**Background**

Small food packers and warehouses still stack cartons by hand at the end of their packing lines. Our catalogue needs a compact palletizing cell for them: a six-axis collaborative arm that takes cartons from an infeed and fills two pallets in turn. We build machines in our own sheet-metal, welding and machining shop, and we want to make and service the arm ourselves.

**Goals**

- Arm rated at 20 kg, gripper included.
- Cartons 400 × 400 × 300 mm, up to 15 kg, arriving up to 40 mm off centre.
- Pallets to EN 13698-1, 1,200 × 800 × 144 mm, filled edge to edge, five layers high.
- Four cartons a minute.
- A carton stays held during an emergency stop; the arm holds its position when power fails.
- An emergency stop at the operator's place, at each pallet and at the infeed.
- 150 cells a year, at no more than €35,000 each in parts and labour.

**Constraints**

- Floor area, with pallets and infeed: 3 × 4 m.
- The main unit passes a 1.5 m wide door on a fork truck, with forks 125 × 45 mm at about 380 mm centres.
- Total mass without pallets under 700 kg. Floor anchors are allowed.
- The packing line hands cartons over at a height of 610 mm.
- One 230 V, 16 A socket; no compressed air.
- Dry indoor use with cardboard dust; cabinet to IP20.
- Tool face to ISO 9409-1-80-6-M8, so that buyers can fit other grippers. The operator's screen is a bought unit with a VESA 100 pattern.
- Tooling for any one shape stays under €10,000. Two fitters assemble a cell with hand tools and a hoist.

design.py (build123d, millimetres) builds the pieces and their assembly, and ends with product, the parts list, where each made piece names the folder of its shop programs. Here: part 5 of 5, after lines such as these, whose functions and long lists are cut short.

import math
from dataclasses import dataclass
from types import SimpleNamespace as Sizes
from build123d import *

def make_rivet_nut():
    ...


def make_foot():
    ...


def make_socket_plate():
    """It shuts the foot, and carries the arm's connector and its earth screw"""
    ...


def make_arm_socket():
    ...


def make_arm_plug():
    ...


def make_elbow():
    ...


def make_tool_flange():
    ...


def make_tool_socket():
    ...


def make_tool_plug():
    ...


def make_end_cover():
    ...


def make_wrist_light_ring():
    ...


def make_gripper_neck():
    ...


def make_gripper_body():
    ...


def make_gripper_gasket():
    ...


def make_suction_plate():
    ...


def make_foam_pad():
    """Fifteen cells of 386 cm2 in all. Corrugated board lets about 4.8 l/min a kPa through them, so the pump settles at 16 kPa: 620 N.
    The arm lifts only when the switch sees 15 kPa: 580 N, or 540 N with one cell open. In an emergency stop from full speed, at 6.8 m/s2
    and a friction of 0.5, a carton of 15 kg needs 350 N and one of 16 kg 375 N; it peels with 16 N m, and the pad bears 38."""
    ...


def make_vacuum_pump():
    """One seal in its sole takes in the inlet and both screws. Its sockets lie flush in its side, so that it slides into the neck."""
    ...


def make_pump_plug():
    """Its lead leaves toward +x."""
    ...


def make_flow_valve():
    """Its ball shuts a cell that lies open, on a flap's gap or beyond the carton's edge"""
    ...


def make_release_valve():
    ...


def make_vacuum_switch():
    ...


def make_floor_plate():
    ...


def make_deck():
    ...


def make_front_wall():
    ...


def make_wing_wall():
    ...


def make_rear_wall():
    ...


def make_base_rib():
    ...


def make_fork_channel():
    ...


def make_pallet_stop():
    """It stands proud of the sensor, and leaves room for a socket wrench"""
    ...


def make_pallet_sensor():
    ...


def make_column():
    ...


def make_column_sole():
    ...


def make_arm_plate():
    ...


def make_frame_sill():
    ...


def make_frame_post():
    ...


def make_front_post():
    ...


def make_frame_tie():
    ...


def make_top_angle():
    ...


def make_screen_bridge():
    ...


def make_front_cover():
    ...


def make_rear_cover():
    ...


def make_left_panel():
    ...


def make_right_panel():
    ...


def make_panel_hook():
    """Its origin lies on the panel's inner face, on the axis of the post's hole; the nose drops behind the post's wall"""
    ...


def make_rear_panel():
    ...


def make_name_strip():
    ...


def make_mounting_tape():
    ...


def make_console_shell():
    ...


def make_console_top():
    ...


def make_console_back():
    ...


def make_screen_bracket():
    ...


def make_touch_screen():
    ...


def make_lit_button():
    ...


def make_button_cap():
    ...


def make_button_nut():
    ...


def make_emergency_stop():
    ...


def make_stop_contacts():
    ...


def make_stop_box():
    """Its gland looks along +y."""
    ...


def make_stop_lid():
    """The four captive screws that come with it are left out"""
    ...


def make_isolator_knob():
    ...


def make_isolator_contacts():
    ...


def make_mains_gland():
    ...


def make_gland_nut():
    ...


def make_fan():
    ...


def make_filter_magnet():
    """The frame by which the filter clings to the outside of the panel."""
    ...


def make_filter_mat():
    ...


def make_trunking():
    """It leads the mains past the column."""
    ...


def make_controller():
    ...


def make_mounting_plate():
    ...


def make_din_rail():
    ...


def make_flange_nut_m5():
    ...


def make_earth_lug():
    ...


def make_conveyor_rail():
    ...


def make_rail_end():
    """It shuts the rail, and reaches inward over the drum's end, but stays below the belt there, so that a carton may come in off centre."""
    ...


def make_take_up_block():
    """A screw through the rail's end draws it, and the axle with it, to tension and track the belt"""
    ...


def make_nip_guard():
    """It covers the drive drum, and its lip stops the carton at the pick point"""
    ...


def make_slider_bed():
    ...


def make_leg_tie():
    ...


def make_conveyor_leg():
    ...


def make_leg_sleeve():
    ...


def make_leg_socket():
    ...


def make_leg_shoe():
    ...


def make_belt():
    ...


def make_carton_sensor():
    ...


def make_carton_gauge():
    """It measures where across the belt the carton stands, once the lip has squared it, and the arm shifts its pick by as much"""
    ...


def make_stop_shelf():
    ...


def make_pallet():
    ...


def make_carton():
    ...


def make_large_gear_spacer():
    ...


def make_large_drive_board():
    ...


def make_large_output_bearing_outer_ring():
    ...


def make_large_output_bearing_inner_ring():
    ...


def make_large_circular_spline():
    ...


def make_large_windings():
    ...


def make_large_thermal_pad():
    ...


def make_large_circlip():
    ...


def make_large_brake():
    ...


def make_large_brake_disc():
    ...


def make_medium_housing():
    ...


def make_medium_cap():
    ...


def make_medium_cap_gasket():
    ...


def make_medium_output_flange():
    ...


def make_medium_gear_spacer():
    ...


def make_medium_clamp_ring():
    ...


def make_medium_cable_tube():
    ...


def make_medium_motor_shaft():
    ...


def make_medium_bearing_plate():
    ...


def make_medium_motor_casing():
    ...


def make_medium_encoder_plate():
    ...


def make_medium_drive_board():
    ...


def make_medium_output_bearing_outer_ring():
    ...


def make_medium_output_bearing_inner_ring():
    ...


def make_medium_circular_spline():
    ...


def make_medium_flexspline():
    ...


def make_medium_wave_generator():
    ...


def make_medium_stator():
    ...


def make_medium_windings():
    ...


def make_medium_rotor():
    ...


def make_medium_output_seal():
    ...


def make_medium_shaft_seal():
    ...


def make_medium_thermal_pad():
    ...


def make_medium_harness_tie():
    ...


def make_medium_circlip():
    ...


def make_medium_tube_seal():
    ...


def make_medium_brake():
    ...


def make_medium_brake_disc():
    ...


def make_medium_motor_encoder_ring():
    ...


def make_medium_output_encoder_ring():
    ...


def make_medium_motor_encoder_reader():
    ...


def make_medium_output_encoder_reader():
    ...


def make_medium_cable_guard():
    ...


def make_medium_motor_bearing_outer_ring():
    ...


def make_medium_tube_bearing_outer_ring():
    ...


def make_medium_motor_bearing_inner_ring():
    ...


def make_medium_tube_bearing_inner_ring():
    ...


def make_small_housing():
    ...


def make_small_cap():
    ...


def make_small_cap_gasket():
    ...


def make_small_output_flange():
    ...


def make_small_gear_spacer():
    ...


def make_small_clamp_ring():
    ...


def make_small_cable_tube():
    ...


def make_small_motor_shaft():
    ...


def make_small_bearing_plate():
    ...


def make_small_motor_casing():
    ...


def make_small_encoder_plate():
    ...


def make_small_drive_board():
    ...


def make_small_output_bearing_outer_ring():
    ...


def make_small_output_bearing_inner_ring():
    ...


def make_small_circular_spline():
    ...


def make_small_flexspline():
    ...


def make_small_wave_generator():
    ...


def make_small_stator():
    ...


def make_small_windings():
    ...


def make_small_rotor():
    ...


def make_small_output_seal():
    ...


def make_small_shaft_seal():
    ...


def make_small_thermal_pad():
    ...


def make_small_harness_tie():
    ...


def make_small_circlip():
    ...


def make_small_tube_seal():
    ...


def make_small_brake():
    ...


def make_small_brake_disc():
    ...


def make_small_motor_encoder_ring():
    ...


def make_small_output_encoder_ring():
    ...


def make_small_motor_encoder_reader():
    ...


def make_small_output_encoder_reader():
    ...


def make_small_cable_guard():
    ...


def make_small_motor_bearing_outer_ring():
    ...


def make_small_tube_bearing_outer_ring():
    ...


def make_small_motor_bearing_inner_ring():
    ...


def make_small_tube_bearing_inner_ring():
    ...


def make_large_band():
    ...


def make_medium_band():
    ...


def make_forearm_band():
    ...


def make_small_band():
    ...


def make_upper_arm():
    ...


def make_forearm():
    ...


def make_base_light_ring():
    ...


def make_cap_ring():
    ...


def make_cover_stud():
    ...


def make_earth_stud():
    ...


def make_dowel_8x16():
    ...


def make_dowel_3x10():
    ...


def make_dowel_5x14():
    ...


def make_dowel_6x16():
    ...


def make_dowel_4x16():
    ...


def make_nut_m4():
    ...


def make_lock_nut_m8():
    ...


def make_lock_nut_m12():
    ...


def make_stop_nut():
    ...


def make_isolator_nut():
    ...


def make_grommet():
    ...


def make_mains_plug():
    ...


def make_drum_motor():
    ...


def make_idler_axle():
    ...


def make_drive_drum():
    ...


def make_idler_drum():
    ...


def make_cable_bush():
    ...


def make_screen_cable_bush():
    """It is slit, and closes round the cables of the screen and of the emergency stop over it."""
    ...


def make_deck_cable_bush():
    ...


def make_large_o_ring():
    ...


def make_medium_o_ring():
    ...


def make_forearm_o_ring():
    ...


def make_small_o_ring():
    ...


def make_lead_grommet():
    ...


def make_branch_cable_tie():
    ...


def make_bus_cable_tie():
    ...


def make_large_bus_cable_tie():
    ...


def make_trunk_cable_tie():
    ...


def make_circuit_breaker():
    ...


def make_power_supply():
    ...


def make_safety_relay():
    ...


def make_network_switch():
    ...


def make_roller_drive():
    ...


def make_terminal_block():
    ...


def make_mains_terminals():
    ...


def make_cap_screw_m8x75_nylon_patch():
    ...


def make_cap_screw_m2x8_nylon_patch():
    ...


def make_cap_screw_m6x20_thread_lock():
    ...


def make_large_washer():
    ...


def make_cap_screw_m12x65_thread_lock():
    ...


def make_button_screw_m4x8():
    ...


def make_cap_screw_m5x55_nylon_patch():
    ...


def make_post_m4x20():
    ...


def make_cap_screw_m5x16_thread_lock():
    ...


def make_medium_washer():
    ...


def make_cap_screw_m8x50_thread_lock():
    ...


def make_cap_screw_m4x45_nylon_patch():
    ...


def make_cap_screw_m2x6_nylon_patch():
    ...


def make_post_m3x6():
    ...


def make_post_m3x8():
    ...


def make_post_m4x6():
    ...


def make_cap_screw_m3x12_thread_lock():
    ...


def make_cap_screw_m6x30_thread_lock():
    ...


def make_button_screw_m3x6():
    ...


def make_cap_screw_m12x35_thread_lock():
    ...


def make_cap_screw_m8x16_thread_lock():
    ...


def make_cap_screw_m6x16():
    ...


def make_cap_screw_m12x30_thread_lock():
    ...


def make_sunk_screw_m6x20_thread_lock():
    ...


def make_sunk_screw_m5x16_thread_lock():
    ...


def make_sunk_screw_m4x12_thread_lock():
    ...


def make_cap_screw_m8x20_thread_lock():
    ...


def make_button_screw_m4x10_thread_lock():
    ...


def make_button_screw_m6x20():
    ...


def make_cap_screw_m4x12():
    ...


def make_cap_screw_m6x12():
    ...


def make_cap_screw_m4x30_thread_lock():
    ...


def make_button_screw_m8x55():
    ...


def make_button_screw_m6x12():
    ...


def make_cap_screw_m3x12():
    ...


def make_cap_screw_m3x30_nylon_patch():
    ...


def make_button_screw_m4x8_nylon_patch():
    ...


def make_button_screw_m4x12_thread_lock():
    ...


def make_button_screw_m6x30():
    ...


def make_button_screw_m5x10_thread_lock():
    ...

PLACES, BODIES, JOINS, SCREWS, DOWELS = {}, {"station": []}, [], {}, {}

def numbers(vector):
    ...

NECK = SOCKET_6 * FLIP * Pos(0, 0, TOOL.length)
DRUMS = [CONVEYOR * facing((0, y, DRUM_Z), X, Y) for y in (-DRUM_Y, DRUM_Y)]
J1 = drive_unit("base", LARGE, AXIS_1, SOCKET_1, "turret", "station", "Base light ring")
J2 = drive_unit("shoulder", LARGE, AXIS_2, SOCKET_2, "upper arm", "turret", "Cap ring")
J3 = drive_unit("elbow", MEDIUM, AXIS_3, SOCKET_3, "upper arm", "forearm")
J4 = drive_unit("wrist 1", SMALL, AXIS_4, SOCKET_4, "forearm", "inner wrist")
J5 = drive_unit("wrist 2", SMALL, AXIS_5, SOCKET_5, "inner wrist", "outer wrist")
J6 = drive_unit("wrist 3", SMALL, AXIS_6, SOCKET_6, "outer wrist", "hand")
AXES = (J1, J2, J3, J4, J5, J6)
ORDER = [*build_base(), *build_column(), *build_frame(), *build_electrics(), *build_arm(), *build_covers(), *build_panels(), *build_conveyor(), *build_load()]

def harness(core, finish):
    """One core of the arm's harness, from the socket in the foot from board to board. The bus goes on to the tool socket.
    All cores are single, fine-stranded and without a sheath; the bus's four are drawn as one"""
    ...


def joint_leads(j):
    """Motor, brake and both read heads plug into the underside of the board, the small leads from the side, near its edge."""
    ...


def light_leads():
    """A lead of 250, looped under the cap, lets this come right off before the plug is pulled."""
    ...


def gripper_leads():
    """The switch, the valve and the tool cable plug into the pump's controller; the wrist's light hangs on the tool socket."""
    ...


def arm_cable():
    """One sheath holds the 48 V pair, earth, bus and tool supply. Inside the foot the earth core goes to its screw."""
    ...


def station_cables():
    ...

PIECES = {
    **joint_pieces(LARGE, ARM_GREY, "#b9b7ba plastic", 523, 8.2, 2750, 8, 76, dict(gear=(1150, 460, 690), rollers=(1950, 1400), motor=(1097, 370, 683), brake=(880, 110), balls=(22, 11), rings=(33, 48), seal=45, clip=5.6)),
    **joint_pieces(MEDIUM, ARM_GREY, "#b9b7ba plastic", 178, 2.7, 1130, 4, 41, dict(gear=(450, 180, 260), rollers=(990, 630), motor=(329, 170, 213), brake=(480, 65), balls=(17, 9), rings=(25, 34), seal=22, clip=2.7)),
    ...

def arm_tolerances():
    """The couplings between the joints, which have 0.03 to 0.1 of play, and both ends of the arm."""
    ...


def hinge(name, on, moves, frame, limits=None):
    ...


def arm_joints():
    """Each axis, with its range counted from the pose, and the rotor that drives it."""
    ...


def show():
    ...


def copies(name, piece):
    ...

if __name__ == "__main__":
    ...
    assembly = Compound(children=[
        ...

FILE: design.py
        *copies("Large circlip", make_large_circlip()),  # Large circlip
        *copies("Lead grommet", make_lead_grommet()),  # Lead grommet
        *copies("Large thermal pad", make_large_thermal_pad()),  # Large thermal pad
        *copies("Large drive board", make_large_drive_board()),  # Large drive board
        *copies("Trunk cable tie", make_trunk_cable_tie()),  # Trunk cable tie
        *copies("Bus cable tie", make_bus_cable_tie()),  # Bus cable tie
        *copies("Large bus cable tie", make_large_bus_cable_tie()),  # Large bus cable tie
        *copies("Large output bearing outer ring", make_large_output_bearing_outer_ring()),  # Large output bearing outer ring
        *copies("Large output bearing inner ring", make_large_output_bearing_inner_ring()),  # Large output bearing inner ring
        *copies("Large gear spacer", make_large_gear_spacer()),  # Large gear spacer
        *copies("Large circular spline", make_large_circular_spline()),  # Large circular spline
        *copies("Large windings", make_large_windings()),  # Large windings
        *copies("Dowel 4x16", make_dowel_4x16()),  # Dowel 4x16
        *copies("Cap screw M8x75, nylon patch", make_cap_screw_m8x75_nylon_patch()),  # Cap screw M8x75, nylon patch
        *copies("Large brake", make_large_brake()),  # Large brake
        *copies("Large brake disc", make_large_brake_disc()),  # Large brake disc
        *copies("Cap screw M2x8, nylon patch", make_cap_screw_m2x8_nylon_patch()),  # Cap screw M2x8, nylon patch
        *copies("Cap screw M4x45, nylon patch", make_cap_screw_m4x45_nylon_patch()),  # Cap screw M4x45, nylon patch
        *copies("Post M4x6", make_post_m4x6()),  # Post M4x6
        *copies("Post M4x20", make_post_m4x20()),  # Post M4x20
        *copies("Dowel 6x16", make_dowel_6x16()),  # Dowel 6x16
        *copies("Cap screw M6x20, thread lock", make_cap_screw_m6x20_thread_lock()),  # Cap screw M6x20, thread lock
        *copies("Large washer", make_large_washer()),  # Large washer
        *copies("Cap screw M12x65, thread lock", make_cap_screw_m12x65_thread_lock()),  # Cap screw M12x65, thread lock
        *copies("Large O-ring", make_large_o_ring()),  # Large O-ring
        *copies("Button screw M4x8", make_button_screw_m4x8()),  # Button screw M4x8
        *copies("Medium flexspline", make_medium_flexspline()),  # Medium flexspline
        *copies("Medium wave generator", make_medium_wave_generator()),  # Medium wave generator
        *copies("Medium stator", make_medium_stator()),  # Medium stator
        *copies("Medium rotor", make_medium_rotor()),  # Medium rotor
        *copies("Medium clamp ring", make_medium_clamp_ring()),  # Medium clamp ring
        *copies("Medium cable tube", make_medium_cable_tube()),  # Medium cable tube
        *copies("Medium motor shaft", make_medium_motor_shaft()),  # Medium motor shaft
        *copies("Medium bearing plate", make_medium_bearing_plate()),  # Medium bearing plate
        *copies("Medium motor casing", make_medium_motor_casing()),  # Medium motor casing
        *copies("Medium encoder plate", make_medium_encoder_plate()),  # Medium encoder plate
        *copies("Medium motor bearing outer ring", make_medium_motor_bearing_outer_ring()),  # Medium motor bearing outer ring
        *copies("Medium motor bearing inner ring", make_medium_motor_bearing_inner_ring()),  # Medium motor bearing inner ring
        *copies("Medium tube bearing outer ring", make_medium_tube_bearing_outer_ring()),  # Medium tube bearing outer ring
        *copies("Medium tube bearing inner ring", make_medium_tube_bearing_inner_ring()),  # Medium tube bearing inner ring
        *copies("Medium shaft seal", make_medium_shaft_seal()),  # Medium shaft seal
        *copies("Medium tube seal", make_medium_tube_seal()),  # Medium tube seal
        *copies("Medium output seal", make_medium_output_seal()),  # Medium output seal
        *copies("Medium motor encoder ring", make_medium_motor_encoder_ring()),  # Medium motor encoder ring
        *copies("Medium output encoder ring", make_medium_output_encoder_ring()),  # Medium output encoder ring
        *copies("Medium motor encoder reader", make_medium_motor_encoder_reader()),  # Medium motor encoder reader
        *copies("Medium output encoder reader", make_medium_output_encoder_reader()),  # Medium output encoder reader
        *copies("Medium housing", make_medium_housing()),  # Medium housing
        *copies("Medium output flange", make_medium_output_flange()),  # Medium output flange
        *copies("Medium cap gasket", make_medium_cap_gasket()),  # Medium cap gasket
        *copies("Medium cap", make_medium_cap()),  # Medium cap
        *copies("Medium cable guard", make_medium_cable_guard()),  # Medium cable guard
        *copies("Medium harness tie", make_medium_harness_tie()),  # Medium harness tie
        *copies("Medium circlip", make_medium_circlip()),  # Medium circlip
        *copies("Medium thermal pad", make_medium_thermal_pad()),  # Medium thermal pad
        *copies("Medium drive board", make_medium_drive_board()),  # Medium drive board
        *copies("Branch cable tie", make_branch_cable_tie()),  # Branch cable tie
        *copies("Medium output bearing outer ring", make_medium_output_bearing_outer_ring()),  # Medium output bearing outer ring
        *copies("Medium output bearing inner ring", make_medium_output_bearing_inner_ring()),  # Medium output bearing inner ring
        *copies("Medium gear spacer", make_medium_gear_spacer()),  # Medium gear spacer
        *copies("Medium circular spline", make_medium_circular_spline()),  # Medium circular spline
        *copies("Medium windings", make_medium_windings()),  # Medium windings
        *copies("Cap screw M5x55, nylon patch", make_cap_screw_m5x55_nylon_patch()),  # Cap screw M5x55, nylon patch
        *copies("Medium brake", make_medium_brake()),  # Medium brake
        *copies("Medium brake disc", make_medium_brake_disc()),  # Medium brake disc
        *copies("Dowel 5x14", make_dowel_5x14()),  # Dowel 5x14
        *copies("Cap screw M5x16, thread lock", make_cap_screw_m5x16_thread_lock()),  # Cap screw M5x16, thread lock
        *copies("Medium washer", make_medium_washer()),  # Medium washer
        *copies("Cap screw M8x50, thread lock", make_cap_screw_m8x50_thread_lock()),  # Cap screw M8x50, thread lock
        *copies("Medium O-ring", make_medium_o_ring()),  # Medium O-ring
        *copies("Small flexspline", make_small_flexspline()),  # Small flexspline
        *copies("Small wave generator", make_small_wave_generator()),  # Small wave generator
        *copies("Small stator", make_small_stator()),  # Small stator
        *copies("Small rotor", make_small_rotor()),  # Small rotor
        *copies("Small clamp ring", make_small_clamp_ring()),  # Small clamp ring
        *copies("Small cable tube", make_small_cable_tube()),  # Small cable tube
        *copies("Small motor shaft", make_small_motor_shaft()),  # Small motor shaft
        *copies("Small bearing plate", make_small_bearing_plate()),  # Small bearing plate
        *copies("Small motor casing", make_small_motor_casing()),  # Small motor casing
        *copies("Small encoder plate", make_small_encoder_plate()),  # Small encoder plate
        *copies("Small motor bearing outer ring", make_small_motor_bearing_outer_ring()),  # Small motor bearing outer ring
        *copies("Small motor bearing inner ring", make_small_motor_bearing_inner_ring()),  # Small motor bearing inner ring
        *copies("Small tube bearing outer ring", make_small_tube_bearing_outer_ring()),  # Small tube bearing outer ring
        *copies("Small tube bearing inner ring", make_small_tube_bearing_inner_ring()),  # Small tube bearing inner ring
        *copies("Small shaft seal", make_small_shaft_seal()),  # Small shaft seal
        *copies("Small tube seal", make_small_tube_seal()),  # Small tube seal
        *copies("Small output seal", make_small_output_seal()),  # Small output seal
        *copies("Small motor encoder ring", make_small_motor_encoder_ring()),  # Small motor encoder ring
        *copies("Small output encoder ring", make_small_output_encoder_ring()),  # Small output encoder ring
        *copies("Small motor encoder reader", make_small_motor_encoder_reader()),  # Small motor encoder reader
        *copies("Small output encoder reader", make_small_output_encoder_reader()),  # Small output encoder reader
        *copies("Small housing", make_small_housing()),  # Small housing
        *copies("Small output flange", make_small_output_flange()),  # Small output flange
        *copies("Small cap gasket", make_small_cap_gasket()),  # Small cap gasket
        *copies("Small cap", make_small_cap()),  # Small cap
        *copies("Small cable guard", make_small_cable_guard()),  # Small cable guard
        *copies("Small harness tie", make_small_harness_tie()),  # Small harness tie
        *copies("Small circlip", make_small_circlip()),  # Small circlip
        *copies("Small thermal pad", make_small_thermal_pad()),  # Small thermal pad
        *copies("Small drive board", make_small_drive_board()),  # Small drive board
        *copies("Small output bearing outer ring", make_small_output_bearing_outer_ring()),  # Small output bearing outer ring
        *copies("Small output bearing inner ring", make_small_output_bearing_inner_ring()),  # Small output bearing inner ring
        *copies("Small gear spacer", make_small_gear_spacer()),  # Small gear spacer
        *copies("Small circular spline", make_small_circular_spline()),  # Small circular spline
        *copies("Small windings", make_small_windings()),  # Small windings
        *copies("Dowel 3x10", make_dowel_3x10()),  # Dowel 3x10
        *copies("Small brake", make_small_brake()),  # Small brake
        *copies("Small brake disc", make_small_brake_disc()),  # Small brake disc
        *copies("Cap screw M2x6, nylon patch", make_cap_screw_m2x6_nylon_patch()),  # Cap screw M2x6, nylon patch
        *copies("Cap screw M3x30, nylon patch", make_cap_screw_m3x30_nylon_patch()),  # Cap screw M3x30, nylon patch
        *copies("Post M3x6", make_post_m3x6()),  # Post M3x6
        *copies("Post M3x8", make_post_m3x8()),  # Post M3x8
        *copies("Cap screw M3x12, thread lock", make_cap_screw_m3x12_thread_lock()),  # Cap screw M3x12, thread lock
        *copies("Cap screw M6x30, thread lock", make_cap_screw_m6x30_thread_lock()),  # Cap screw M6x30, thread lock
        *copies("Small O-ring", make_small_o_ring()),  # Small O-ring
        *copies("Button screw M3x6", make_button_screw_m3x6()),  # Button screw M3x6
        *copies("Deck", make_deck()),  # Deck
        *copies("Floor plate", make_floor_plate()),  # Floor plate
        *copies("Front wall", make_front_wall()),  # Front wall
        *copies("Wing wall", make_wing_wall()),  # Wing wall
        *copies("Rear wall", make_rear_wall()),  # Rear wall
        *copies("Base rib", make_base_rib()),  # Base rib
        *copies("Fork channel", make_fork_channel()),  # Fork channel
        *copies("Pallet sensor", make_pallet_sensor()),  # Pallet sensor
        *copies("Pallet stop", make_pallet_stop()),  # Pallet stop
        *copies("Earth stud", make_earth_stud()),  # Earth stud
        *copies("Earth lug", make_earth_lug()),  # Earth lug
        *copies("Nut M4", make_nut_m4()),  # Nut M4
        *copies("Deck cable bush", make_deck_cable_bush()),  # Deck cable bush
        *copies("Column sole", make_column_sole()),  # Column sole
        *copies("Column", make_column()),  # Column
        *copies("Arm plate", make_arm_plate()),  # Arm plate
        *copies("Dowel 8x16", make_dowel_8x16()),  # Dowel 8x16
        *copies("Cap screw M12x35, thread lock", make_cap_screw_m12x35_thread_lock()),  # Cap screw M12x35, thread lock
        *copies("Cable bush", make_cable_bush()),  # Cable bush
        *copies("Screen cable bush", make_screen_cable_bush()),  # Screen cable bush
        *copies("Frame tie", make_frame_tie()),  # Frame tie
        *copies("Screen bridge", make_screen_bridge()),  # Screen bridge
        *copies("Frame sill", make_frame_sill()),  # Frame sill
        *copies("Front post", make_front_post()),  # Front post
        *copies("Frame post", make_frame_post()),  # Frame post
        *copies("Top angle", make_top_angle()),  # Top angle
        *copies("Rivet nut", make_rivet_nut()),  # Rivet nut
        *copies("Trunking", make_trunking()),  # Trunking
        *copies("Cap screw M8x16, thread lock", make_cap_screw_m8x16_thread_lock()),  # Cap screw M8x16, thread lock
        *copies("DIN rail", make_din_rail()),  # DIN rail
        *copies("Circuit breaker", make_circuit_breaker()),  # Circuit breaker
        *copies("Power supply", make_power_supply()),  # Power supply
        *copies("Safety relay", make_safety_relay()),  # Safety relay
        *copies("Network switch", make_network_switch()),  # Network switch
        *copies("Roller drive", make_roller_drive()),  # Roller drive
        *copies("Terminal block", make_terminal_block()),  # Terminal block
        *copies("Mains terminals", make_mains_terminals()),  # Mains terminals
        *copies("Controller", make_controller()),  # Controller
        *copies("Cap screw M6x16", make_cap_screw_m6x16()),  # Cap screw M6x16
        *copies("Mounting plate", make_mounting_plate()),  # Mounting plate
        *copies("Tool flange", make_tool_flange()),  # Tool flange
        *copies("Wrist light ring", make_wrist_light_ring()),  # Wrist light ring
        *copies("Base light ring", make_base_light_ring()),  # Base light ring
        *copies("Cap ring", make_cap_ring()),  # Cap ring
        *copies("End cover", make_end_cover()),  # End cover
        *copies("Tool socket", make_tool_socket()),  # Tool socket
        *copies("Socket plate", make_socket_plate()),  # Socket plate
        *copies("Arm socket", make_arm_socket()),  # Arm socket
        *copies("Button screw M4x8, nylon patch", make_button_screw_m4x8_nylon_patch()),  # Button screw M4x8, nylon patch
        *copies("Foot", make_foot()),  # Foot
        *copies("Sunk screw M4x12, thread lock", make_sunk_screw_m4x12_thread_lock()),  # Sunk screw M4x12, thread lock
        *copies("Arm plug", make_arm_plug()),  # Arm plug
        *copies("Cap screw M12x30, thread lock", make_cap_screw_m12x30_thread_lock()),  # Cap screw M12x30, thread lock
        *copies("Large band", make_large_band()),  # Large band
        *copies("Sunk screw M6x20, thread lock", make_sunk_screw_m6x20_thread_lock()),  # Sunk screw M6x20, thread lock
        *copies("Upper arm", make_upper_arm()),  # Upper arm
        *copies("Medium band", make_medium_band()),  # Medium band
        *copies("Sunk screw M5x16, thread lock", make_sunk_screw_m5x16_thread_lock()),  # Sunk screw M5x16, thread lock
        *copies("Elbow", make_elbow()),  # Elbow
        *copies("Forearm", make_forearm()),  # Forearm
        *copies("Forearm O-ring", make_forearm_o_ring()),  # Forearm O-ring
        *copies("Forearm band", make_forearm_band()),  # Forearm band
        *copies("Small band", make_small_band()),  # Small band
        *copies("Gripper body", make_gripper_body()),  # Gripper body
        *copies("Gripper gasket", make_gripper_gasket()),  # Gripper gasket
        *copies("Suction plate", make_suction_plate()),  # Suction plate
        *copies("Foam pad", make_foam_pad()),  # Foam pad
        *copies("Release valve", make_release_valve()),  # Release valve
        *copies("Vacuum switch", make_vacuum_switch()),  # Vacuum switch
        *copies("Vacuum pump", make_vacuum_pump()),  # Vacuum pump
        *copies("Button screw M4x12, thread lock", make_button_screw_m4x12_thread_lock()),  # Button screw M4x12, thread lock
        *copies("Flow valve", make_flow_valve()),  # Flow valve
        *copies("Gripper neck", make_gripper_neck()),  # Gripper neck
        *copies("Cap screw M8x20, thread lock", make_cap_screw_m8x20_thread_lock()),  # Cap screw M8x20, thread lock
        *copies("Button screw M4x10, thread lock", make_button_screw_m4x10_thread_lock()),  # Button screw M4x10, thread lock
        *copies("Tool plug", make_tool_plug()),  # Tool plug
        *copies("Front cover", make_front_cover()),  # Front cover
        *copies("Cover stud", make_cover_stud()),  # Cover stud
        *copies("Flange nut M5", make_flange_nut_m5()),  # Flange nut M5
        *copies("Rear cover", make_rear_cover()),  # Rear cover
        *copies("Emergency stop", make_emergency_stop()),  # Emergency stop
        *copies("Stop nut", make_stop_nut()),  # Stop nut
        *copies("Stop contacts", make_stop_contacts()),  # Stop contacts
        *copies("Isolator knob", make_isolator_knob()),  # Isolator knob
        *copies("Isolator nut", make_isolator_nut()),  # Isolator nut
        *copies("Isolator contacts", make_isolator_contacts()),  # Isolator contacts
        *copies("Console back", make_console_back()),  # Console back
        *copies("Console shell", make_console_shell()),  # Console shell
        *copies("Console top", make_console_top()),  # Console top
        *copies("Lit button", make_lit_button()),  # Lit button
        *copies("Button cap", make_button_cap()),  # Button cap
        *copies("Button nut", make_button_nut()),  # Button nut
        *copies("Button screw M6x20", make_button_screw_m6x20()),  # Button screw M6x20

        *copies("Touch screen", make_touch_screen()),  # Touch screen
        *copies("Screen bracket", make_screen_bracket()),  # Screen bracket
        *copies("Cap screw M4x12", make_cap_screw_m4x12()),  # Cap screw M4x12
        *copies("Cap screw M6x12", make_cap_screw_m6x12()),  # Cap screw M6x12
        *copies("Left panel", make_left_panel()),  # Left panel
        *copies("Right panel", make_right_panel()),  # Right panel
        *copies("Rear panel", make_rear_panel()),  # Rear panel
        *copies("Name strip", make_name_strip()),  # Name strip
        *copies("Mounting tape", make_mounting_tape()),  # Mounting tape
        *copies("Filter magnet", make_filter_magnet()),  # Filter magnet
        *copies("Filter mat", make_filter_mat()),  # Filter mat
        *copies("Grommet", make_grommet()),  # Grommet
        *copies("Fan", make_fan()),  # Fan
        *copies("Cap screw M4x30, thread lock", make_cap_screw_m4x30_thread_lock()),  # Cap screw M4x30, thread lock
        *copies("Mains gland", make_mains_gland()),  # Mains gland
        *copies("Gland nut", make_gland_nut()),  # Gland nut
        *copies("Mains plug", make_mains_plug()),  # Mains plug
        *copies("Panel hook", make_panel_hook()),  # Panel hook
        *copies("Slider bed", make_slider_bed()),  # Slider bed
        *copies("Drum motor", make_drum_motor()),  # Drum motor
        *copies("Drive drum", make_drive_drum()),  # Drive drum
        *copies("Idler axle", make_idler_axle()),  # Idler axle
        *copies("Idler drum", make_idler_drum()),  # Idler drum
        *copies("Belt", make_belt()),  # Belt
        *copies("Conveyor rail", make_conveyor_rail()),  # Conveyor rail
        *copies("Rail end", make_rail_end()),  # Rail end
        *copies("Take-up block", make_take_up_block()),  # Take-up block
        *copies("Button screw M6x30", make_button_screw_m6x30()),  # Button screw M6x30
        *copies("Lock nut M12", make_lock_nut_m12()),  # Lock nut M12
        *copies("Leg tie", make_leg_tie()),  # Leg tie
        *copies("Conveyor leg", make_conveyor_leg()),  # Conveyor leg
        *copies("Leg socket", make_leg_socket()),  # Leg socket
        *copies("Leg shoe", make_leg_shoe()),  # Leg shoe
        *copies("Leg sleeve", make_leg_sleeve()),  # Leg sleeve
        *copies("Button screw M8x55", make_button_screw_m8x55()),  # Button screw M8x55
        *copies("Lock nut M8", make_lock_nut_m8()),  # Lock nut M8
        *copies("Button screw M6x12", make_button_screw_m6x12()),  # Button screw M6x12
        *copies("Nip guard", make_nip_guard()),  # Nip guard
        *copies("Button screw M5x10, thread lock", make_button_screw_m5x10_thread_lock()),  # Button screw M5x10, thread lock
        *copies("Carton sensor", make_carton_sensor()),  # Carton sensor
        *copies("Cap screw M3x12", make_cap_screw_m3x12()),  # Cap screw M3x12
        *copies("Pallet", make_pallet()),  # Pallet
        *copies("Carton", make_carton()),  # Carton
        *copies("Pump plug", make_pump_plug()),  # Pump plug
        *copies("Stop box", make_stop_box()),  # Stop box
        *copies("Stop lid", make_stop_lid()),  # Stop lid
        *copies("Carton gauge", make_carton_gauge()),  # Carton gauge
        *copies("Stop shelf", make_stop_shelf()),  # Stop shelf
    ])

    # N m lasting and peak, degrees a second. Through their gears, at 65 to 75%, the motors give 850, 280 and 60 N m all day, and the gears bear 819, 281 and 140 N m
    # as a mean load; the large board's 48 A hold base and shoulder to 700. Stretched out with 20 kg, the shoulder carries about 660 N m and the elbow 270.
    RATINGS = {"Large": (700, 1000, 120), "Medium": (280, 450, 150), "Small": (60, 130, 180)}
    product = {
        "name": "Cobot palletizing cell with a six-axis robot arm",
        "yearly": 150,
        "pieces": PIECES,
        "bodies": BODIES,
        "joins": JOINS,
        "joints": [*arm_joints(), hinge("conveyor", "station", "drive drum", DRUMS[0]), hinge("idler", "station", "idler drum", DRUMS[1])],
        "couples": [*[{"follows": j.rotor_body, "drive": j.name, "ratio": j.s.ratio if j in (J1, J2) else -j.s.ratio, "between": j.cam + j.flexspline, "unit": True} for j in AXES],
                    {"follows": "idler", "drive": "conveyor", "between": ["Idler drum-1", "Drive drum-1"], "belt": "Belt-1"}],
        "drives": [*[{"joint": j.name, "by": j.stator + j.rotor, **dict(zip(("rated", "peak", "speed"), RATINGS[j.s.name])), "brake": True} for j in AXES],
                   {"joint": "conveyor", "by": ["Drum motor-1", "Drive drum-1"], "rated": 6, "peak": 12, "speed": 570}],
        "tools": [{"on": "Tool flange-1", "at": numbers(NECK.position), "payload_kg": 20}],  # the gripper counts against this rating, which leaves 16 kg for a carton
        # Supply rails and what hangs on them:
        #   230 V 16 A   plug, gland, mains terminals, isolator, breaker with 30 mA trip; from the breaker to the controller and to the 24 V supply.
        #                Earth goes from the mains terminals to the rail, the controller, the mounting plate and a stud each on the three panels, both covers,
        #                console, frame, column and deck; and from the controller through the arm's cable to the foot.
        #   48 V 60 A    from the controller, behind its safety contactors, to the socket in the foot and from board to board: red and black cores of 6 mm2 and,
        #                behind the 15 A fuse on the elbow's board, 1.3 mm2. The controller holds the whole arm to 40 A lasting and 60 A peak.
        #                Each drive board feeds its motor (three phases; 48, 25 and 6 A lasting, 69, 40 and 13 A peak), its brake (a pair, pulsed to 24 V)
        #                and its two read heads (grey, five cores), and makes its own 12 V and 3.3 V. The base joint's board feeds the light ring on its cap.
        #   24 V 4 A     the controller's tool supply, which no stop cuts, so that a carton stays held. It runs with its own return and the CAN pair in the violet
        #                cable, from board to board to the tool socket and the wrist's light ring. From there the black cable goes to the vacuum pump (3.5 A),
        #                whose controller ends the bus and runs the release valve and the vacuum switch.
        #   24 V 10 A    from the rail supply to the safety relay, the network switch and the terminal block; from there to the fan, the four sensors and the
        #                controller's inputs, on to the screen and the two lit buttons, and through the safety relay's instant contacts to the conveyor's driver.
        #   Conveyor:    a grey cable takes run and speed from the controller's outputs to the driver, and its fault contact back. The controller stops the belt
        #                just after the carton sensor reports a carton at the lip, reads the carton gauge, and starts it again once the carton is lifted.
        #   Stop circuit: the emergency stops over the screen, at the right pallet and at the conveyor's infeed go, with two channels, to the safety relay. It cuts the
        #                conveyor at once; the arm's drives brake, and half a second later it opens the controller's contactors and the brakes close. Nothing starts
        #                again until it is reset at the console. A site's own stop posts and scanners are looped in at the terminal block.
        "cables": [*harness(1, "red plastic"), *harness(-1, "black plastic"), *harness(0, "#7a3fa0 plastic"), *[lead for j in AXES for lead in joint_leads(j)],
                   *arm_cable(), *light_leads(), *gripper_leads(), *station_cables()],
        "order": ORDER,
        "tolerances": arm_tolerances(),
        "beside": ["Pallet-1", "Pallet-2"],
        "show": show(),
        # 73 kg of arm, with an estimated 430 kg of station, 3 kg of gripper and 55 kg of conveyor. IP20 is the cabinet's number
        "spec": {"grams": 561000, "volts": 230, "watts": 3000, "ip": 20, "mates": [["Tool flange-1", "PCD 80"], ["Screen bracket-1", "VESA 100"]]},
    }
